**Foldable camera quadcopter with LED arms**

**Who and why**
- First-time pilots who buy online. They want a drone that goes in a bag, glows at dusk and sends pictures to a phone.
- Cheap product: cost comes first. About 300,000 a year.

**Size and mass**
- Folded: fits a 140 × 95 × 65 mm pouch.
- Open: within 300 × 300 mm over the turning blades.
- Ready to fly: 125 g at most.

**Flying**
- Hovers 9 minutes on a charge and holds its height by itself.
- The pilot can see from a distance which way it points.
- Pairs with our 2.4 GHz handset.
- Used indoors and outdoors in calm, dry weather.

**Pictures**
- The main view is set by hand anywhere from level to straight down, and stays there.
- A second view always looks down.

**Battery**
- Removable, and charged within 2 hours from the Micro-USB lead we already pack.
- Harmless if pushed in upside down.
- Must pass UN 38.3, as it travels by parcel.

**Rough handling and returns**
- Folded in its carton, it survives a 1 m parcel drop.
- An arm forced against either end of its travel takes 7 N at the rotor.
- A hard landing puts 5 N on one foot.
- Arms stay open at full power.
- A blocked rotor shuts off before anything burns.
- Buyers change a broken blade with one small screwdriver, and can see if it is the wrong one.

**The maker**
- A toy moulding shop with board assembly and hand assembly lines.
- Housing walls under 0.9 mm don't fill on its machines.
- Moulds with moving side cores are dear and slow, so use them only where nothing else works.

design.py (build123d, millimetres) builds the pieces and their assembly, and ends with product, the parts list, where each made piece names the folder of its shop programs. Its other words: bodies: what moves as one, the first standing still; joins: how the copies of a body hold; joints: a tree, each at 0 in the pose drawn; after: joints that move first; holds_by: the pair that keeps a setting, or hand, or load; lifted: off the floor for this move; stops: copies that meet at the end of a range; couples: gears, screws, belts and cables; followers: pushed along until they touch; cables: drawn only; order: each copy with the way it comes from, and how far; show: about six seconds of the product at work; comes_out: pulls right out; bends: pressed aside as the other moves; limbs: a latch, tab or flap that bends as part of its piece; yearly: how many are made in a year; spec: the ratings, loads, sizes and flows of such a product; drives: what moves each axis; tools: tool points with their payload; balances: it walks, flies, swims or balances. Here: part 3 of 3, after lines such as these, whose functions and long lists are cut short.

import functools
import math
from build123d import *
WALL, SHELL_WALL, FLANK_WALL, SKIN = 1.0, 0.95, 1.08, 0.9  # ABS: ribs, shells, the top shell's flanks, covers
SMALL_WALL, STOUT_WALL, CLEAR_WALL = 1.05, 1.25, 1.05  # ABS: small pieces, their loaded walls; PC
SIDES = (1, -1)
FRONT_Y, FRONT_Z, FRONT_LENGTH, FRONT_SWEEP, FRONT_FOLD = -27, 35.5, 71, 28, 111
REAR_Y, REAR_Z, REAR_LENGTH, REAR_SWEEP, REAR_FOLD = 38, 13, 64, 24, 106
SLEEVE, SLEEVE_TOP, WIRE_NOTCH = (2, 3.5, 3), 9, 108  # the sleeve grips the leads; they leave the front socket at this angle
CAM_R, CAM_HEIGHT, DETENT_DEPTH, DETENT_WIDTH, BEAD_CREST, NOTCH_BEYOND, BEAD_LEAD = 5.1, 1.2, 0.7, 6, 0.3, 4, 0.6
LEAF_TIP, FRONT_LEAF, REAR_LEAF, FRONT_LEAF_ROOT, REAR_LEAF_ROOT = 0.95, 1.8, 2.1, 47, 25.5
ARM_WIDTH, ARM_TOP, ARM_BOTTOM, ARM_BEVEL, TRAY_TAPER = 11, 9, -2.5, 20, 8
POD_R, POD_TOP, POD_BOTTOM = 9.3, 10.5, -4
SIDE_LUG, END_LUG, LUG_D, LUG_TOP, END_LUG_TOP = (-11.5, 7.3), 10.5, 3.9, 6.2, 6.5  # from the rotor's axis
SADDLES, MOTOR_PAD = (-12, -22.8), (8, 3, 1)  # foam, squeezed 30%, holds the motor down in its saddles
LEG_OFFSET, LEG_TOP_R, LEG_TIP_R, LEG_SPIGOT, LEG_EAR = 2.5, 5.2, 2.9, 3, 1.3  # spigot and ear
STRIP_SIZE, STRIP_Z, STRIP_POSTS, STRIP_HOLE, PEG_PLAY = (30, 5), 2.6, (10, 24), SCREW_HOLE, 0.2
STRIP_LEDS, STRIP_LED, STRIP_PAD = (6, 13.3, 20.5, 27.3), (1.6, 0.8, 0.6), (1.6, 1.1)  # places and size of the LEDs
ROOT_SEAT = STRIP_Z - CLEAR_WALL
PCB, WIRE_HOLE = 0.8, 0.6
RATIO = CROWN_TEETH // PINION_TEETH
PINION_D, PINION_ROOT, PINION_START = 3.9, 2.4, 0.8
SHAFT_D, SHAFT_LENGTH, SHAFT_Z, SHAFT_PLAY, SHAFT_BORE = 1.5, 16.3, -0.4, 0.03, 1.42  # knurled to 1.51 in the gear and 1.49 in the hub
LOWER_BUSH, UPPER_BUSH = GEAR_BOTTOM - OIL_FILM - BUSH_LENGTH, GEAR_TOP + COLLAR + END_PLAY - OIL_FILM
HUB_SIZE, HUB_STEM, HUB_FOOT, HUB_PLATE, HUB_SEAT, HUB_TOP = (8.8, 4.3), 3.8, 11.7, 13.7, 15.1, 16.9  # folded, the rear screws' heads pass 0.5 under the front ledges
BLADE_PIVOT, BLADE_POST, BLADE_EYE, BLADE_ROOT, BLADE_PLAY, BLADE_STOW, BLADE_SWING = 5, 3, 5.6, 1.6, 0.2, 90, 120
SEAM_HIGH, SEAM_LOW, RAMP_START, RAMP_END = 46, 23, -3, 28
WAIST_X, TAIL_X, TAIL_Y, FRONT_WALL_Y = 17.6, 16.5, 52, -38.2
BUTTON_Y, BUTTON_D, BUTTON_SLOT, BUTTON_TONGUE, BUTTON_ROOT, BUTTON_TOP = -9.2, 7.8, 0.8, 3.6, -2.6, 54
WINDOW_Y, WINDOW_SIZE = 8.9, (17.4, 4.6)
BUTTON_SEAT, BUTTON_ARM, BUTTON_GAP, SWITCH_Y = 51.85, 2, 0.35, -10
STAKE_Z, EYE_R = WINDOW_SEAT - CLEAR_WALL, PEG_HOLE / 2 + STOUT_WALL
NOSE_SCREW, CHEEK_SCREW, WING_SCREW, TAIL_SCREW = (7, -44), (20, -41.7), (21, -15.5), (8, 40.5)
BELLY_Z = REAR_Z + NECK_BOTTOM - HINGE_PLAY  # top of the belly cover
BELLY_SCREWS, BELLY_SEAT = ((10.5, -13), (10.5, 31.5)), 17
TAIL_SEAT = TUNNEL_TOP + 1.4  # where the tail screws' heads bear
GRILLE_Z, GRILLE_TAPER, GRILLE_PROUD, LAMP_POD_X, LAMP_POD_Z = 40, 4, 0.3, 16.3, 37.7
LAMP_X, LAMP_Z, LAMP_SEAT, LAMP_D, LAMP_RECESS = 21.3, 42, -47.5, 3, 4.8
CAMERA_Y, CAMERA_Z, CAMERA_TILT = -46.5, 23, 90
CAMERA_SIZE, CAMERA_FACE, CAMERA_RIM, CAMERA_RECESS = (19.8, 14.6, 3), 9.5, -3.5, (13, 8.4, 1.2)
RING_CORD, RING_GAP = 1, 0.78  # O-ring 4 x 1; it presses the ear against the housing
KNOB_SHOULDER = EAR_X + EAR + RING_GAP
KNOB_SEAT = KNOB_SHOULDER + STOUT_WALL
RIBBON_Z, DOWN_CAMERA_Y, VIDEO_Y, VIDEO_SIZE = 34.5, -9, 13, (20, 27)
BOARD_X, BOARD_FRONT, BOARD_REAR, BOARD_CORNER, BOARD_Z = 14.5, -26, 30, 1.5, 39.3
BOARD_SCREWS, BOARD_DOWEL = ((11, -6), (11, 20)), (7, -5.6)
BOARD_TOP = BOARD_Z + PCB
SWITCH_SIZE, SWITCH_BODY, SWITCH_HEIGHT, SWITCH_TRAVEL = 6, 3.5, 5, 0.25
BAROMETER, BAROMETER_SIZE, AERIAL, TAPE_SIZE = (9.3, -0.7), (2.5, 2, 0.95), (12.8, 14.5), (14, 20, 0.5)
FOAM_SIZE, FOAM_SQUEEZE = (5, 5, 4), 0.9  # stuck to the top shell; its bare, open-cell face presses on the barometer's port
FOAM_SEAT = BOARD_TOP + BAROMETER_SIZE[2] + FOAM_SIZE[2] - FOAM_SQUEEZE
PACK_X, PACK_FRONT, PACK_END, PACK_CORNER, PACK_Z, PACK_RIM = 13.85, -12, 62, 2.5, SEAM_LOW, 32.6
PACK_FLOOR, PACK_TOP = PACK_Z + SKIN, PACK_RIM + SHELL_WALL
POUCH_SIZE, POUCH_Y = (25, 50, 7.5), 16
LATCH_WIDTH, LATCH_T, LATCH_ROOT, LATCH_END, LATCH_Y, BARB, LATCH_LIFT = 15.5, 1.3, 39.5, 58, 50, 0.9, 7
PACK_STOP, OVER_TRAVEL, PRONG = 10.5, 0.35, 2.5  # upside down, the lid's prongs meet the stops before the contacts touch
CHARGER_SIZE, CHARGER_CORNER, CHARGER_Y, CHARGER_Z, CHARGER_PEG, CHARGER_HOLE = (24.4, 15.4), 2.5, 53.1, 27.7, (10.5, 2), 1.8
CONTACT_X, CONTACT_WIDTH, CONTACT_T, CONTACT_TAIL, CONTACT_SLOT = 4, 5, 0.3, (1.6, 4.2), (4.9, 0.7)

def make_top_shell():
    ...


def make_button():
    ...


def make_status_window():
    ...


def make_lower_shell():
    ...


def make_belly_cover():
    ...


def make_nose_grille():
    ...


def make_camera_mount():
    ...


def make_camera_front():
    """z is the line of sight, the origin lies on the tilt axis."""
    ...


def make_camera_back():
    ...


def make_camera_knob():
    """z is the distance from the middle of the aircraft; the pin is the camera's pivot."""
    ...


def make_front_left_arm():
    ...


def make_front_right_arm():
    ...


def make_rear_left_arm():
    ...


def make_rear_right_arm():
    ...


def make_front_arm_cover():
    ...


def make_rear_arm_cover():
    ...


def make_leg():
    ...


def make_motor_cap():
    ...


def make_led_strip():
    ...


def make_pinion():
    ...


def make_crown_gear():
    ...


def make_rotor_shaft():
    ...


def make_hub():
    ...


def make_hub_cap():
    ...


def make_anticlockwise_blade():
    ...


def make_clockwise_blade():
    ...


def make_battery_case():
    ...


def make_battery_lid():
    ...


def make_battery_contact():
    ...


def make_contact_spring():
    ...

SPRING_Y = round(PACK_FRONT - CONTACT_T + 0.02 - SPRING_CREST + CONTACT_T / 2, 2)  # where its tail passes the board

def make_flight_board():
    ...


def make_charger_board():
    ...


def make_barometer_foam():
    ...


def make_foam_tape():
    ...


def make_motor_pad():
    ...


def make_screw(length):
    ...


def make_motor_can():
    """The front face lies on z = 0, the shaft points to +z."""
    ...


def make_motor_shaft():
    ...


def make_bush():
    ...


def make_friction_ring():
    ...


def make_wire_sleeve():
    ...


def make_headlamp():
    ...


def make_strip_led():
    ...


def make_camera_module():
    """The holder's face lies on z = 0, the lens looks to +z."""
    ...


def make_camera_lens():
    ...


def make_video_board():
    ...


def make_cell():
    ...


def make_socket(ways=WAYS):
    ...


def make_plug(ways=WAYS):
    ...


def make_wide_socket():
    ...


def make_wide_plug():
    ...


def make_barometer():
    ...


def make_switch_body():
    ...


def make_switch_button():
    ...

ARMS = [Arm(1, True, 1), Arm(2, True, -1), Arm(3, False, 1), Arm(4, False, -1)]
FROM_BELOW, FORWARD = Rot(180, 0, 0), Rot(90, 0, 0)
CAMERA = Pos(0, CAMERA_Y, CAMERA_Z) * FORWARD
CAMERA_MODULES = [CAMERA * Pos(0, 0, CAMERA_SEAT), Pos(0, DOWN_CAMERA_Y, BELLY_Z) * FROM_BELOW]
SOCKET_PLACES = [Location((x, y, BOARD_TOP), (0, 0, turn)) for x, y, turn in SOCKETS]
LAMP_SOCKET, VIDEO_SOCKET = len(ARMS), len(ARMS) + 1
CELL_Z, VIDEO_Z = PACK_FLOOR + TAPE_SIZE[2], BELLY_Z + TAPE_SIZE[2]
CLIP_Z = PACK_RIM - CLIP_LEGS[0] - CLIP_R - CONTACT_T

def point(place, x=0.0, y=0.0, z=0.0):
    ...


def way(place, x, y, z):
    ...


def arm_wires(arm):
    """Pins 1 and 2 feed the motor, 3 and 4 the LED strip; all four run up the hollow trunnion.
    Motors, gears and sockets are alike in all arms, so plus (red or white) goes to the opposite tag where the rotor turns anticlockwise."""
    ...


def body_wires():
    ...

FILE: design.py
if __name__ == "__main__":
    screw = {length: make_screw(length) for length in (4, 5, 6, 7, 8, 9)}
    front_cover, rear_cover, cap, leg, strip, bush = make_front_arm_cover(), make_rear_arm_cover(), make_motor_cap(), make_leg(), make_led_strip(), make_bush()
    can, motor_shaft, pinion, gear, shaft, hub, hub_cap = make_motor_can(), make_motor_shaft(), make_pinion(), make_crown_gear(), make_rotor_shaft(), make_hub(), make_hub_cap()
    blade = {1: make_anticlockwise_blade(), -1: make_clockwise_blade()}
    knob, lamp, module, lens, tape = make_camera_knob(), make_headlamp(), make_camera_module(), make_camera_lens(), make_foam_tape()
    socket, plug, clip, spring, ring = make_socket(), make_plug(), make_battery_contact(), make_contact_spring(), make_friction_ring()
    motor_pad, sleeve, led, wide_socket, wide_plug = make_motor_pad(), make_wire_sleeve(), make_strip_led(), make_wide_socket(), make_wide_plug()
    assembly = Compound(children=[
        Location() * make_lower_shell(),  # Lower shell-1
        Location() * make_top_shell(),  # Top shell-1
        Location() * make_belly_cover(),  # Belly cover-1
        Location() * make_status_window(),  # Status window-1
        Location() * make_button(),  # Button-1
        Location() * make_nose_grille(),  # Nose grille-1
        *[Pos(s * LAMP_X, LAMP_SEAT + 1.06, LAMP_Z) * FORWARD * lamp for s in SIDES],  # Headlamp
        Location() * make_camera_mount(),  # Camera mount-1
        CAMERA * make_camera_front(),  # Camera front-1
        CAMERA * make_camera_back(),  # Camera back-1
        *[Pos(0, CAMERA_Y, CAMERA_Z) * Rot(0, s * 90, 0) * knob for s in SIDES],  # Camera knob
        *[Pos(s * (KNOB_SHOULDER - RING_GAP / 2), CAMERA_Y, CAMERA_Z) * Rot(0, 90, 0) * ring for s in SIDES],  # Friction ring
        *[place * module for place in CAMERA_MODULES],  # Camera module
        *[place * lens for place in CAMERA_MODULES],  # Camera lens
        Pos(0, VIDEO_Y, VIDEO_Z) * make_video_board(),  # Video board-1
        Pos(0, VIDEO_Y, BELLY_Z) * tape,  # Foam tape-1
        Pos(0, POUCH_Y, PACK_FLOOR) * tape,  # Foam tape-2
        Pos(0, 0, BOARD_Z) * make_flight_board(),  # Flight board-1
        *[place * socket for place in SOCKET_PLACES[:LAMP_SOCKET]],  # Socket
        *[place * plug for place in SOCKET_PLACES[:LAMP_SOCKET]],  # Plug
        *[place * wide_socket for place in SOCKET_PLACES[LAMP_SOCKET:]],  # Wide socket
        *[place * wide_plug for place in SOCKET_PLACES[LAMP_SOCKET:]],  # Wide plug
        Pos(0, SWITCH_Y, BOARD_TOP) * make_switch_body(),  # Switch body-1
        Pos(0, SWITCH_Y, BOARD_TOP) * make_switch_button(),  # Switch button-1
        Pos(*BAROMETER, BOARD_TOP) * make_barometer(),  # Barometer-1
        Pos(*BAROMETER, FOAM_SEAT - FOAM_SIZE[2]) * make_barometer_foam(),  # Barometer foam-1
        *[Plane((s * CONTACT_X, SPRING_Y - CONTACT_T / 2, BOARD_Z), (0, 0, -1), (0, 1, 0)).location * spring for s in SIDES],  # Contact spring
        Location() * make_battery_case(),  # Battery case-1
        Location() * make_battery_lid(),  # Battery lid-1
        Pos(0, POUCH_Y, CELL_Z) * make_cell(),  # Cell-1
        Pos(0, CHARGER_Y, CHARGER_Z) * make_charger_board(),  # Charger board-1
        *[Plane((s * CONTACT_X, PACK_FRONT - CONTACT_T, CLIP_Z), (0, 0, 1), (0, 1, 0)).location * clip for s in SIDES],  # Battery contact
        ARMS[0].place * make_front_left_arm(),  # Front left arm-1
        ARMS[1].place * make_front_right_arm(),  # Front right arm-1
        ARMS[2].place * make_rear_left_arm(),  # Rear left arm-1
        ARMS[3].place * make_rear_right_arm(),  # Rear right arm-1
        *[a.place * front_cover for a in ARMS if a.front],  # Front arm cover
        *[a.place * rear_cover for a in ARMS if not a.front],  # Rear arm cover
        *[a.pod * Pos(LEG_OFFSET, 0, POD_BOTTOM) * leg for a in ARMS if a.front],  # Leg
        *[a.place * Pos(a.strip, 0, STRIP_Z) * strip for a in ARMS],  # LED strip
        *[a.place * Pos(a.strip + x, 0, STRIP_Z + PCB) * led for a in ARMS if a.front for x in STRIP_LEDS],  # White LED
        *[a.place * Pos(a.strip + x, 0, STRIP_Z + PCB) * led for a in ARMS if not a.front for x in STRIP_LEDS],  # Red LED
        *[a.pod * cap for a in ARMS],  # Motor cap
        *[a.pod * Pos(0, 0, LOWER_BUSH) * bush for a in ARMS],  # Lower bush
        *[a.pod * Pos(0, 0, UPPER_BUSH) * bush for a in ARMS],  # Upper bush
        *[a.place * Pos(0, 0, SLEEVE_TOP) * sleeve for a in ARMS],  # Wire sleeve
        *[a.pod * Pos(sum(SADDLES) / 2, 0, ARM_TOP - CLEAR_WALL - MOTOR_PAD[2]) * motor_pad for a in ARMS],  # Motor pad
        *[a.motor * can for a in ARMS],  # Motor can
        *[a.motor * motor_shaft for a in ARMS],  # Motor shaft
        *[a.motor * Pos(0, 0, PINION_START) * pinion for a in ARMS],  # Pinion
        *[a.pod * Rot(0, 0, 180) * gear for a in ARMS],  # Crown gear
        *[a.pod * Pos(0, 0, SHAFT_Z) * shaft for a in ARMS],  # Rotor shaft
        *[a.hub * hub for a in ARMS],  # Hub
        *[a.hub * hub_cap for a in ARMS],  # Hub cap
        *[place * blade[1] for a in ARMS if a.turn > 0 for place in a.blades],  # Anticlockwise blade
        *[place * blade[-1] for a in ARMS if a.turn < 0 for place in a.blades],  # Clockwise blade
        *[a.hub * Pos(s * BLADE_PIVOT, 0, HUB_TOP + SMALL_WALL) * screw[5] for a in ARMS for s in SIDES],  # Blade screw
        *[a.pod * Pos(SIDE_LUG[0], s * SIDE_LUG[1], ARM_BOTTOM) * FROM_BELOW * screw[7] for a in ARMS for s in SIDES],  # Arm screw
        *[a.pod * Pos(END_LUG, 0, POD_BOTTOM - LEG_EAR) * FROM_BELOW * screw[9] for a in ARMS if a.front],  # Leg screw
        *[a.pod * Pos(END_LUG, 0, ARM_BOTTOM) * FROM_BELOW * screw[7] for a in ARMS if not a.front],  # Pod screw
        *[a.place * Pos(a.root_screw, 0, ROOT_SEAT) * FROM_BELOW * screw[5] for a in ARMS],  # Root screw
        *[Pos(s * KNOB_SEAT, CAMERA_Y, CAMERA_Z) * Rot(0, s * 90, 0) * screw[8] for s in SIDES],  # Knob screw
        *[Pos(s * x, y, BOARD_TOP) * screw[4] for x, y in BOARD_SCREWS for s in SIDES],  # Board screw
        *[Pos(s * x, y, BELLY_SEAT - WALL) * FROM_BELOW * screw[5] for x, y in BELLY_SCREWS for s in SIDES],  # Belly screw
        *[Pos(s * TAIL_SCREW[0], TAIL_SCREW[1], TAIL_SEAT) * FROM_BELOW * screw[5] for s in SIDES],  # Tail screw
        *[Pos(s * WING_SCREW[0], WING_SCREW[1], SEAM_HIGH - WALL) * FROM_BELOW * screw[4] for s in SIDES],  # Wing screw
        *[Pos(s * NOSE_SCREW[0], NOSE_SCREW[1], GRILLE_Z - SMALL_WALL) * FROM_BELOW * screw[6] for s in SIDES],  # Nose screw
        *[Pos(s * CHEEK_SCREW[0], CHEEK_SCREW[1], LAMP_POD_Z) * FROM_BELOW * screw[5] for s in SIDES],  # Cheek screw
    ])


# ---------------------------------------------------------------- the product

def made(name, material, finish, **more):
    return {name: {"folder": name.lower().replace(" ", "_"), "material": material, "finish": finish, **more}}


def copies(name, count):
    return [f"{name}-{k + 1}" for k in range(count)]


def put(names, way_in=(0, 0, 1), travel=15):
    return {"put": [names] if isinstance(names, str) else list(names), "from": list(way_in), "travel": travel}


UP, DOWN, BACK = (0, 0, 1), (0, 0, -1), (0, 1, 0)


def arm_steps(a):
    """Gear and hub are pressed on outside the arm, with the shaft's lower end on an anvil."""
    outward = way(a.place, 1, 0, 0)
    return {"group": a.body, "steps": [
        {"put": [a.cover]}, put(a.copy("Lower bush")), {"group": f"{a.name} strip", "steps": [{"put": a.copy("LED strip")}, put(a.leds)]}, put(f"@{a.name} strip"),
        {"group": f"{a.name} motor", "steps": [{"put": a.copy("Motor can", "Motor shaft")}, put(a.copy("Pinion"), outward, 6), put(a.copy("Motor pad"))]}, put(f"@{a.name} motor"),
        {"group": f"{a.name} cap", "steps": [{"put": a.copy("Motor cap")}, put(a.copy("Upper bush"), DOWN)]},
        {"group": f"{a.name} gear", "steps": [{"put": a.copy("Crown gear")}, put(a.copy("Rotor shaft"), UP, 22), put(f"@{a.name} cap", UP, 22), put(a.copy("Hub"))]}, put(f"@{a.name} gear"),
        {"group": f"{a.name} shell", "steps": [{"put": [a.shell]}, put(a.copy("Wire sleeve"))]}, put(f"@{a.name} shell", UP, 22),
        *([put(a.copy("Leg"), DOWN)] if a.front else []), put(a.screws, DOWN, 40)]}


def knob_steps(k, side):
    return [{"group": f"knob {k}", "steps": [{"put": [f"Camera knob-{k}"]}, put(f"Friction ring-{k}", (-side, 0, 0), 6)]}, put(f"@knob {k}", (side, 0, 0), 10),
            put(f"Knob screw-{k}", (side, 0, 0))]


def rotor_steps(a):
    return [put(a.blade_copies), put(a.copy("Hub cap")), put(a.blade_screws)]


def stow(arms):
    return {k: v for a in arms for k, v in ((a.rotor, a.stowed), (a.blade_joints[0], BLADE_STOW), (a.blade_joints[1], -BLADE_STOW))}


def folded(arms, share=1):
    return {f"{a.name} fold": share * a.fold for a in arms}


def spin(turns):
    return {a.rotor: a.stowed + a.turn * 360 * turns for a in ARMS}


GREY, DARK, BLACK = "#66686e plastic", "#45474b plastic", "black plastic"
MOTOR = "coreless motor 8 x 16, shaft 0.8 with knurled end, 3.7 V, 50000 rpm, 2 A, solder tags"
CAMERA_UNIT, SWITCH = "camera module 720p, 8 x 8, with lens and ribbon, 3.3 V 0.2 W", "tactile switch PTS645, 5 high, gull wing, 2.6 N"
BUSH = {"bought": "sintered bronze bush 1.5 x 3.5 x 2.5", "material": "sintered bronze", "finish": "bronze", "grams": 0.13}
FRONT_ARMS, REAR_ARMS, LEFT_ARMS = ARMS[:2], ARMS[2:], ARMS[::2]
ALL_SOCKETS, ALL_PLUGS = copies("Socket", 4) + copies("Wide socket", 2), copies("Plug", 4) + copies("Wide plug", 2)
BUTTON_HINGE = WINDOW_Y - EYE_R - 0.05
BUTTON_SWING = round(math.degrees((BUTTON_GAP + SWITCH_TRAVEL - 0.04) / (BUTTON_HINGE - SWITCH_Y)), 2)

product = {
    "name": "Folding camera quadcopter with lit arms",
    "yearly": 300000,
    "pieces": {
        **made("Top shell", "ABS", GREY, set=True), **made("Lower shell", "ABS", DARK), **made("Belly cover", "ABS", DARK), **made("Status window", "PC", "#6fa8ff plastic"),
        **made("Button", "ABS", GREY), **made("Nose grille", "ABS", BLACK), **made("Camera mount", "ABS", "#5a5c60 plastic"), **made("Camera front", "ABS", DARK), **made("Camera back", "ABS", DARK),
        **made("Camera knob", "ABS", BLACK),
        **made("Front left arm", "PC", "clear"), **made("Front right arm", "PC", "clear"), **made("Rear left arm", "PC", "clear"), **made("Rear right arm", "PC", "clear"),
        **made("Front arm cover", "PC", "clear"), **made("Rear arm cover", "PC", "clear"), **made("Motor cap", "PC", "#77787a plastic"), **made("Leg", "PC", "#eeeeee plastic"),
        **made("Pinion", "PA6", "white plastic"), **made("Crown gear", "acetal (POM)", "white plastic"), **made("Rotor shaft", "stainless steel 420", "steel"),
        **made("Hub", "PA6", BLACK), **made("Hub cap", "ABS", BLACK), **made("Anticlockwise blade", "PP", BLACK), **made("Clockwise blade", "PP", BLACK),
        **made("Flight board", "FR4", "green"), **made("LED strip", "FR4", "white"), **made("Charger board", "FR4", "green"),
        **made("Battery case", "ABS", DARK), **made("Battery lid", "ABS", DARK), **made("Battery contact", "brass C260", "nickel"),
        **made("Contact spring", "phosphor bronze", "nickel", flexible=True), **made("Barometer foam", "foam", "black"), **made("Foam tape", "foam", "white"),
        **made("Motor pad", "foam", "#a8aaad plastic"),
        "Motor can": {"bought": MOTOR, "material": "steel, nickel plated", "finish": "nickel", "grams": 3.2},
        "Motor shaft": {"bought": MOTOR, "material": "stainless steel", "finish": "steel", "grams": 0.07},
        "Lower bush": BUSH, "Upper bush": BUSH, "Friction ring": {"bought": "ORING 4x1"},
        "Wire sleeve": {"bought": "silicone sleeve 2 x 3.5, cut 3 long", "material": "silicone", "finish": "white rubber", "grams": 0.02},
        "Headlamp": {"bought": "white LED 3 mm, 20 mA, leads cropped", "material": "epoxy", "finish": "white plastic", "grams": 0.08},
        "White LED": {"bought": "white LED 0603, 15 mA", "material": "epoxy", "finish": "white plastic", "grams": 0.002},
        "Red LED": {"bought": "red LED 0603, 15 mA", "material": "epoxy", "finish": "#d0201c plastic", "grams": 0.002},
        "Camera module": {"bought": CAMERA_UNIT, "material": "plastic", "finish": BLACK, "grams": 0.4},
        "Camera lens": {"bought": CAMERA_UNIT, "material": "acrylic", "finish": "#6b3f46 plastic", "grams": 0.01},
        "Video board": {"bought": "WiFi video module for two cameras, 2.4 GHz, 3.7 V 0.8 W", "material": "FR4", "finish": "#1d5c8a plastic", "grams": 2},
        "Cell": {"bought": "lithium polymer pouch cell 752550, 3.7 V, 800 mAh, 25 C, with 10 A protection board and thermistor", "material": "cell in aluminium foil", "finish": "aluminium", "grams": 18.5},
        "Socket": {"bought": "ACH header 1.2 mm, 4 ways, 2 A a contact, surface mount, keyed", "material": "PA6", "finish": "#efe8d0 plastic", "grams": 0.05},
        "Plug": {"bought": "ACH plug 1.2 mm, 4 ways, 2 A a contact, keyed, on leads of AWG 28", "material": "PA6", "finish": "white plastic", "grams": 0.04},
        "Wide socket": {"bought": "ACH header 1.2 mm, 5 ways, 2 A a contact, surface mount, keyed", "material": "PA6", "finish": "#efe8d0 plastic", "grams": 0.06},

        "Wide plug": {"bought": "ACH plug 1.2 mm, 5 ways, 2 A a contact, keyed, on leads of AWG 28", "material": "PA6", "finish": "white plastic", "grams": 0.045},
        "Barometer": {"bought": "pressure sensor BMP280, 3 V", "material": "epoxy", "finish": "nickel", "grams": 0.01},
        "Switch body": {"bought": SWITCH, "material": "pa6", "finish": BLACK, "grams": 0.25},
        "Switch button": {"bought": SWITCH, "material": "pom", "finish": "grey plastic", "grams": 0.034},
        "Blade screw": {"bought": "TAPPING 1.4x5", "finish": "blackened steel"}, "Arm screw": {"bought": "TAPPING 1.4x7"}, "Leg screw": {"bought": "TAPPING 1.4x9"},
        "Pod screw": {"bought": "TAPPING 1.4x7"}, "Knob screw": {"bought": "TAPPING 1.4x8", "finish": "blackened steel"}, "Board screw": {"bought": "TAPPING 1.4x4"},
        "Belly screw": {"bought": "TAPPING 1.4x5"}, "Tail screw": {"bought": "TAPPING 1.4x5"}, "Wing screw": {"bought": "TAPPING 1.4x4"}, "Nose screw": {"bought": "TAPPING 1.4x6"},
        "Cheek screw": {"bought": "TAPPING 1.4x5", "finish": "blackened steel"}, "Root screw": {"bought": "TAPPING 1.4x5"},
    },
    "bodies": {
        "body": ["Lower shell-1"],
        "camera": ["Camera front-1", "Camera back-1", "Camera module-1", "Camera lens-1", *copies("Camera knob", 2), *copies("Friction ring", 2), *copies("Knob screw", 2)],
        "battery": ["Battery case-1", "Battery lid-1", "Cell-1", "Foam tape-2", "Charger board-1", *copies("Battery contact", 2)],
        "switch": ["Switch button-1"],
        **{a.body: [a.shell, a.cover, *a.leds, *a.copy("LED strip", "Motor cap", "Lower bush", "Upper bush", "Motor can", "Motor pad", "Wire sleeve"), *a.screws, *(a.copy("Leg") if a.front else [])] for a in ARMS},
        **{f"{a.name} motor": a.copy("Motor shaft", "Pinion") for a in ARMS},
        **{a.rotor: [*a.copy("Rotor shaft", "Crown gear", "Hub", "Hub cap"), *a.blade_screws] for a in ARMS},
        **{joint: [blade] for a in ARMS for joint, blade in zip(a.blade_joints, a.blade_copies)},
    },
    "joins": [
        ["Top shell-1", "Status window-1", "stake"], ["Top shell-1", "Button-1", "stake"],  # one pair of heads: the button's eyes lie between the roof and the window's ears
        *([lamp, "Nose grille-1", "glue"] for lamp in copies("Headlamp", 2)),
        ["Camera module-1", "Camera front-1", "glue"], ["Camera back-1", "Camera front-1", "glue"],
        *([lens, module, "glue"] for lens, module in zip(copies("Camera lens", 2), copies("Camera module", 2))),  # each lens comes fixed in its module
        ["Camera module-2", "Belly cover-1", "glue"], ["Foam tape-1", "Belly cover-1", "glue"], ["Video board-1", "Foam tape-1", "glue"],
        *([part, "Flight board-1", "solder"] for part in (*ALL_SOCKETS, *copies("Contact spring", 2), "Switch body-1", "Barometer-1")), ["Barometer foam-1", "Top shell-1", "glue"],
        *([plug, socket, "press"] for plug, socket in zip(ALL_PLUGS, ALL_SOCKETS)),  # a friction lock that pulls out by hand
        ["Foam tape-2", "Battery case-1", "glue"], ["Cell-1", "Foam tape-2", "glue"],
        ["Battery lid-1", "Battery case-1", "weld"],  # ultrasonic, drawn with its weld bead melted away
        *([*a.copy(*pair), "press"] for a in ARMS for pair in (("Pinion", "Motor shaft"), ("Crown gear", "Rotor shaft"), ("Hub", "Rotor shaft"))),
        *([*a.copy("Lower bush"), a.cover, "press"] for a in ARMS), *([*a.copy("Upper bush", "Motor cap"), "press"] for a in ARMS),
        *([*a.copy("Wire sleeve"), a.shell, "press"] for a in ARMS),
        *([led, *a.copy("LED strip"), "solder"] for a in ARMS for led in a.leds),
        *([*a.copy("Motor pad", "Motor can"), "glue"] for a in ARMS),
    ],
    "joints": [
        # the rear arms fold first: their hubs pass under the front arms, and the legs come down behind them
        *({"name": f"{a.name} fold", "type": "hinge", "on": "body", "moves": a.body, "at": point(a.place), "axis": [0, 0, a.hand], "range": [0, a.fold], "lifted": True,
           "holds_by": ["Top shell-1", a.shell],
           "after": {**stow([b for b in ARMS if b is a or a.front and b.side == a.side]), **folded([b for b in REAR_ARMS if a.front and b.side == a.side])}} for a in ARMS),
        *({"name": a.rotor, "type": "hinge", "on": a.body, "moves": a.rotor, "at": point(a.pod), "axis": [0, 0, 1]} for a in ARMS),
        *({"name": f"{a.name} motor", "type": "hinge", "on": a.body, "moves": f"{a.name} motor", "at": point(a.motor), "axis": way(a.place, 1, 0, 0)} for a in ARMS),
        # a blade swings freely until its shank meets the hub, a few degrees beyond this range; the spin flings it out
        *({"name": joint, "type": "hinge", "on": a.rotor, "moves": joint, "at": point(place), "axis": [0, 0, 1], "range": [-BLADE_SWING, BLADE_SWING], "holds_by": "load"}
          for a in ARMS for joint, place in zip(a.blade_joints, a.blades)),
        {"name": "camera tilt", "type": "hinge", "on": "body", "moves": "camera", "at": point(CAMERA), "axis": [1, 0, 0], "range": [0, CAMERA_TILT], "holds_by": ["Friction ring-1", "Camera mount-1"]},
        {"name": "battery", "type": "slide", "on": "body", "moves": "battery", "at": [0, PACK_END, PACK_Z], "axis": [0, 1, 0], "range": [-OVER_TRAVEL, TAIL_Y - PACK_FRONT + PRONG + 2], "comes_out": True,
         "after": {"battery latch": LATCH_LIFT}, "holds_by": ["Battery case-1", "Lower shell-1"]},
        {"name": "switch", "type": "slide", "on": "body", "moves": "switch", "at": [0, SWITCH_Y, BOARD_TOP + SWITCH_HEIGHT], "axis": [0, 0, -1], "range": [0, SWITCH_TRAVEL]},
    ],
    "limbs": [
        {"name": "button", "of": "Button-1", "box": [[-BUTTON_D, BUTTON_Y - BUTTON_D, 44], [BUTTON_D, BUTTON_HINGE, 56]], "at": [0, BUTTON_HINGE, BUTTON_SEAT - STOUT_WALL / 2], "axis": [1, 0, 0],
         "range": [0, BUTTON_SWING]},
        {"name": "battery latch", "of": "Battery case-1", "box": [[-LATCH_WIDTH / 2 - 0.3, LATCH_ROOT + 0.2, PACK_Z - BARB - 0.3], [LATCH_WIDTH / 2 + 0.3, LATCH_END + 0.3, PACK_Z + LATCH_T + 0.2]],
         "at": [0, LATCH_ROOT, PACK_Z + LATCH_T / 2], "axis": [1, 0, 0], "range": [0, LATCH_LIFT]},
        *({"name": f"{a.name} detent", "of": "Top shell-1",
           "box": [[min(a.side * 15.4, a.side * x), y - DETENT_WIDTH / 2 - 0.3, z - 1], [max(a.side * 15.4, a.side * x), y + DETENT_WIDTH / 2 + 0.3, root - 0.1]],
           "at": [a.side * 16.6, y, root], "axis": [0, a.side, 0], "range": [0, round(math.degrees((DETENT_DEPTH + 0.05) / (root - z - CAM_HEIGHT)), 1)]}
          for a in ARMS for x, y, z, root in [(17.85, FRONT_Y, FRONT_Z, FRONT_LEAF_ROOT) if a.front else (18.1, REAR_Y, REAR_Z, REAR_LEAF_ROOT)]),
    ],
    "followers": [
        *({"joint": f"{a.name} detent", "between": [f"{a.name} detent", a.shell], "toward": -1} for a in ARMS),
        {"joint": "switch", "between": ["Switch button-1", "button"], "toward": -1},
    ],
    "stops": [
        *({"joint": f"{a.name} fold", "at": at, "between": [a.shell, "Top shell-1" if a.front and not at else "Lower shell-1"]} for a in ARMS for at in (0, a.fold)),
        {"joint": "camera tilt", "at": 0, "between": ["Camera front-1", "Camera mount-1"]}, {"joint": "camera tilt", "at": CAMERA_TILT, "between": ["Camera front-1", "Belly cover-1"]},
        {"joint": "battery", "at": -OVER_TRAVEL, "between": ["Battery case-1", "Lower shell-1"]},
    ],
    "bends": [list(pair) for pair in zip(copies("Contact spring", 2), copies("Battery contact", 2))],
    "couples": [{"follows": f"{a.name} motor", "drive": a.rotor, "ratio": RATIO, "between": a.copy("Pinion", "Crown gear")} for a in ARMS],
    # The motor gives 0.7 mN m at 1.2 A and 0.95 at 1.6 A, four to one at 90%. A rotor hovers at 8000 rpm and 2 mN m, and lifts 0.41 N at 10000 rpm on 3.7 V.
    "drives": [{"joint": a.rotor, "by": a.copy("Motor can", "Motor shaft"), "rated": 0.0025, "peak": 0.0034, "speed": 59000} for a in ARMS],
    "tools": [{"on": "Camera front-1", "at": point(CAMERA, z=CAMERA_FACE), "payload_kg": 0}],
    "balances": True,
    # Rails. Battery 3.7 V, 4.5 A in hover and 7 A at most: cell, battery contacts, contact springs, the flight board's planes. 3.0 V, 60 mA: regulator U5.
    # Motors, 1 A each in hover and 1.6 A at most: Q1 to Q4, pins 1 and 2 (2 A each) of sockets 1 to 4, two leads through each hinge.
    # Each motor's current returns through a shunt that the controller reads in every pulse: it holds a start to 2 A, and cuts a blocked rotor off within 0.1 s.
    # LED strips, 60 mA each: Q5, pins 3 and 4 of the same sockets. Red LEDs drop about 1 V less than white, so the rear strips have larger resistors.
    # Headlamps, 10 mA each: Q5, wide socket 1. Video board, 0.25 A: Q6 and the serial line, wide socket 2; it feeds both cameras through their ribbons.
    # Gyro, barometer, radio and button sit on the flight board. The handset's stop command or a long press cuts Q1 to Q4; pull-downs hold them off in reset.
    # Charging, 5 V 0.5 A: USB socket and charger board in the battery, two leads to its contacts and one to the cell's thermistor.
    "cables": [*(lead for a in ARMS for lead in arm_wires(a)), *body_wires()],
    # An arm's leads come with their plug on: their bare ends go down through sleeve and trunnion, and are soldered to strip and motor before the arm is shut.
    # A plug passes the rear bearing and the floor's slot end on. The body lies in a nest that carries each arm until its shell is screwed on.
    "order": [
        {"put": ["Lower shell-1"]},
        {"group": "board", "steps": [{"put": ["Flight board-1"]}, put(["Switch body-1", "Switch button-1"]), put([*ALL_SOCKETS, "Barometer-1"]), put(copies("Contact spring", 2), DOWN)]},
        put("@board", UP, 25), put(copies("Board screw", 4)),
        # the nose goes on while the body is open above and below; the camera's ribbon passes the front notch and hangs into the belly
        {"group": "grille", "steps": [{"put": ["Nose grille-1"]}, *({"put": [lamp], "path": [[0, 4.4, 0], [0, 0, 10]]} for lamp in copies("Headlamp", 2))]},
        {"put": ["@grille"], "path": [[0, 0, -8], [0, -25, 0]]}, put("Wide plug-1"), {"put": ["Camera mount-1"], "path": [[0, 0, -4], [0, -25, 0]]}, put(copies("Nose screw", 2), DOWN, 30),
        {"group": "camera", "steps": [{"put": ["Camera front-1"]}, put(["Camera module-1", "Camera lens-1"], BACK), put("Camera back-1", BACK)]},
        put("@camera", DOWN, 25), *(step for k, s in enumerate(SIDES, 1) for step in knob_steps(k, s)),
        # upside down: the rear arms, and the belly cover that holds them, once both ribbons are in the video board
        *(step for a in REAR_ARMS for step in (arm_steps(a), put(f"@{a.body}", DOWN, 25))),
        {"group": "belly", "steps": [{"put": ["Belly cover-1"]}, put(["Camera module-2", "Camera lens-2"]), put("Foam tape-1"), put("Video board-1")]},
        put("@belly", DOWN), put(copies("Belly screw", 4), DOWN, 25),
        # upright: the front arms stand on their ledges and legs until the top shell holds them
        put(["Plug-3", "Plug-4", "Wide plug-2"]), *(step for a in FRONT_ARMS for step in (arm_steps(a), put(f"@{a.body}", UP, 25))), put(["Plug-1", "Plug-2"]),
        {"group": "top", "steps": [{"put": ["Status window-1"]}, put("Button-1"), put("Top shell-1", UP, 45), put("Barometer foam-1", DOWN, 35)]},
        {"put": ["@top"], "path": [[0, 0, 2], [0, 0, 43]]}, put([*copies("Wing screw", 2), *copies("Tail screw", 2), *copies("Cheek screw", 2)], DOWN, 50),
        *(step for a in ARMS for step in rotor_steps(a)),
        {"group": "battery", "steps": [{"put": ["Battery case-1"]}, put("Foam tape-2"), put("Cell-1"), put("Charger board-1"), put(copies("Battery contact", 2)), put("Battery lid-1")]},
        put("@battery", BACK, 72),
    ],
    "show": [
        {"light": True, "move": {"button": BUTTON_SWING}, "seconds": 0.3},
        {"move": {"button": 0, **spin(2), "camera tilt": CAMERA_TILT}, "seconds": 1.2, "steady": True},
        {"move": {**spin(4), "camera tilt": 0}, "seconds": 1.2, "steady": True},
        {"move": {k: v for k, v in stow(ARMS).items() if "blade" in k}, "seconds": 0.6},
        {"move": folded(REAR_ARMS), "seconds": 0.9}, {"move": folded(FRONT_ARMS), "seconds": 0.9},
        {"move": folded(FRONT_ARMS, 0), "seconds": 0.6}, {"move": folded(REAR_ARMS, 0), "seconds": 0.6},
    ],
    "spec": {"grams": 95, "size": [250, None, 55], "volts": 3.7, "watts": 16.5, "run_hours": 0.15,
             # The right side mirrors the left. A hand forces an arm against its stop with 0.45 N m, as toys are tested; a hard landing on one leg; full thrust.
             "loads": [*({"joint": f"{a.name} fold", "newtons": 7} for a in LEFT_ARMS), {"on": "Leg-1", "newtons": 5, "way": [0, 0, 1]},
                       *({"on": a.copy("Hub")[0], "newtons": 0.45, "way": [0, 0, 1]} for a in LEFT_ARMS)]},
}
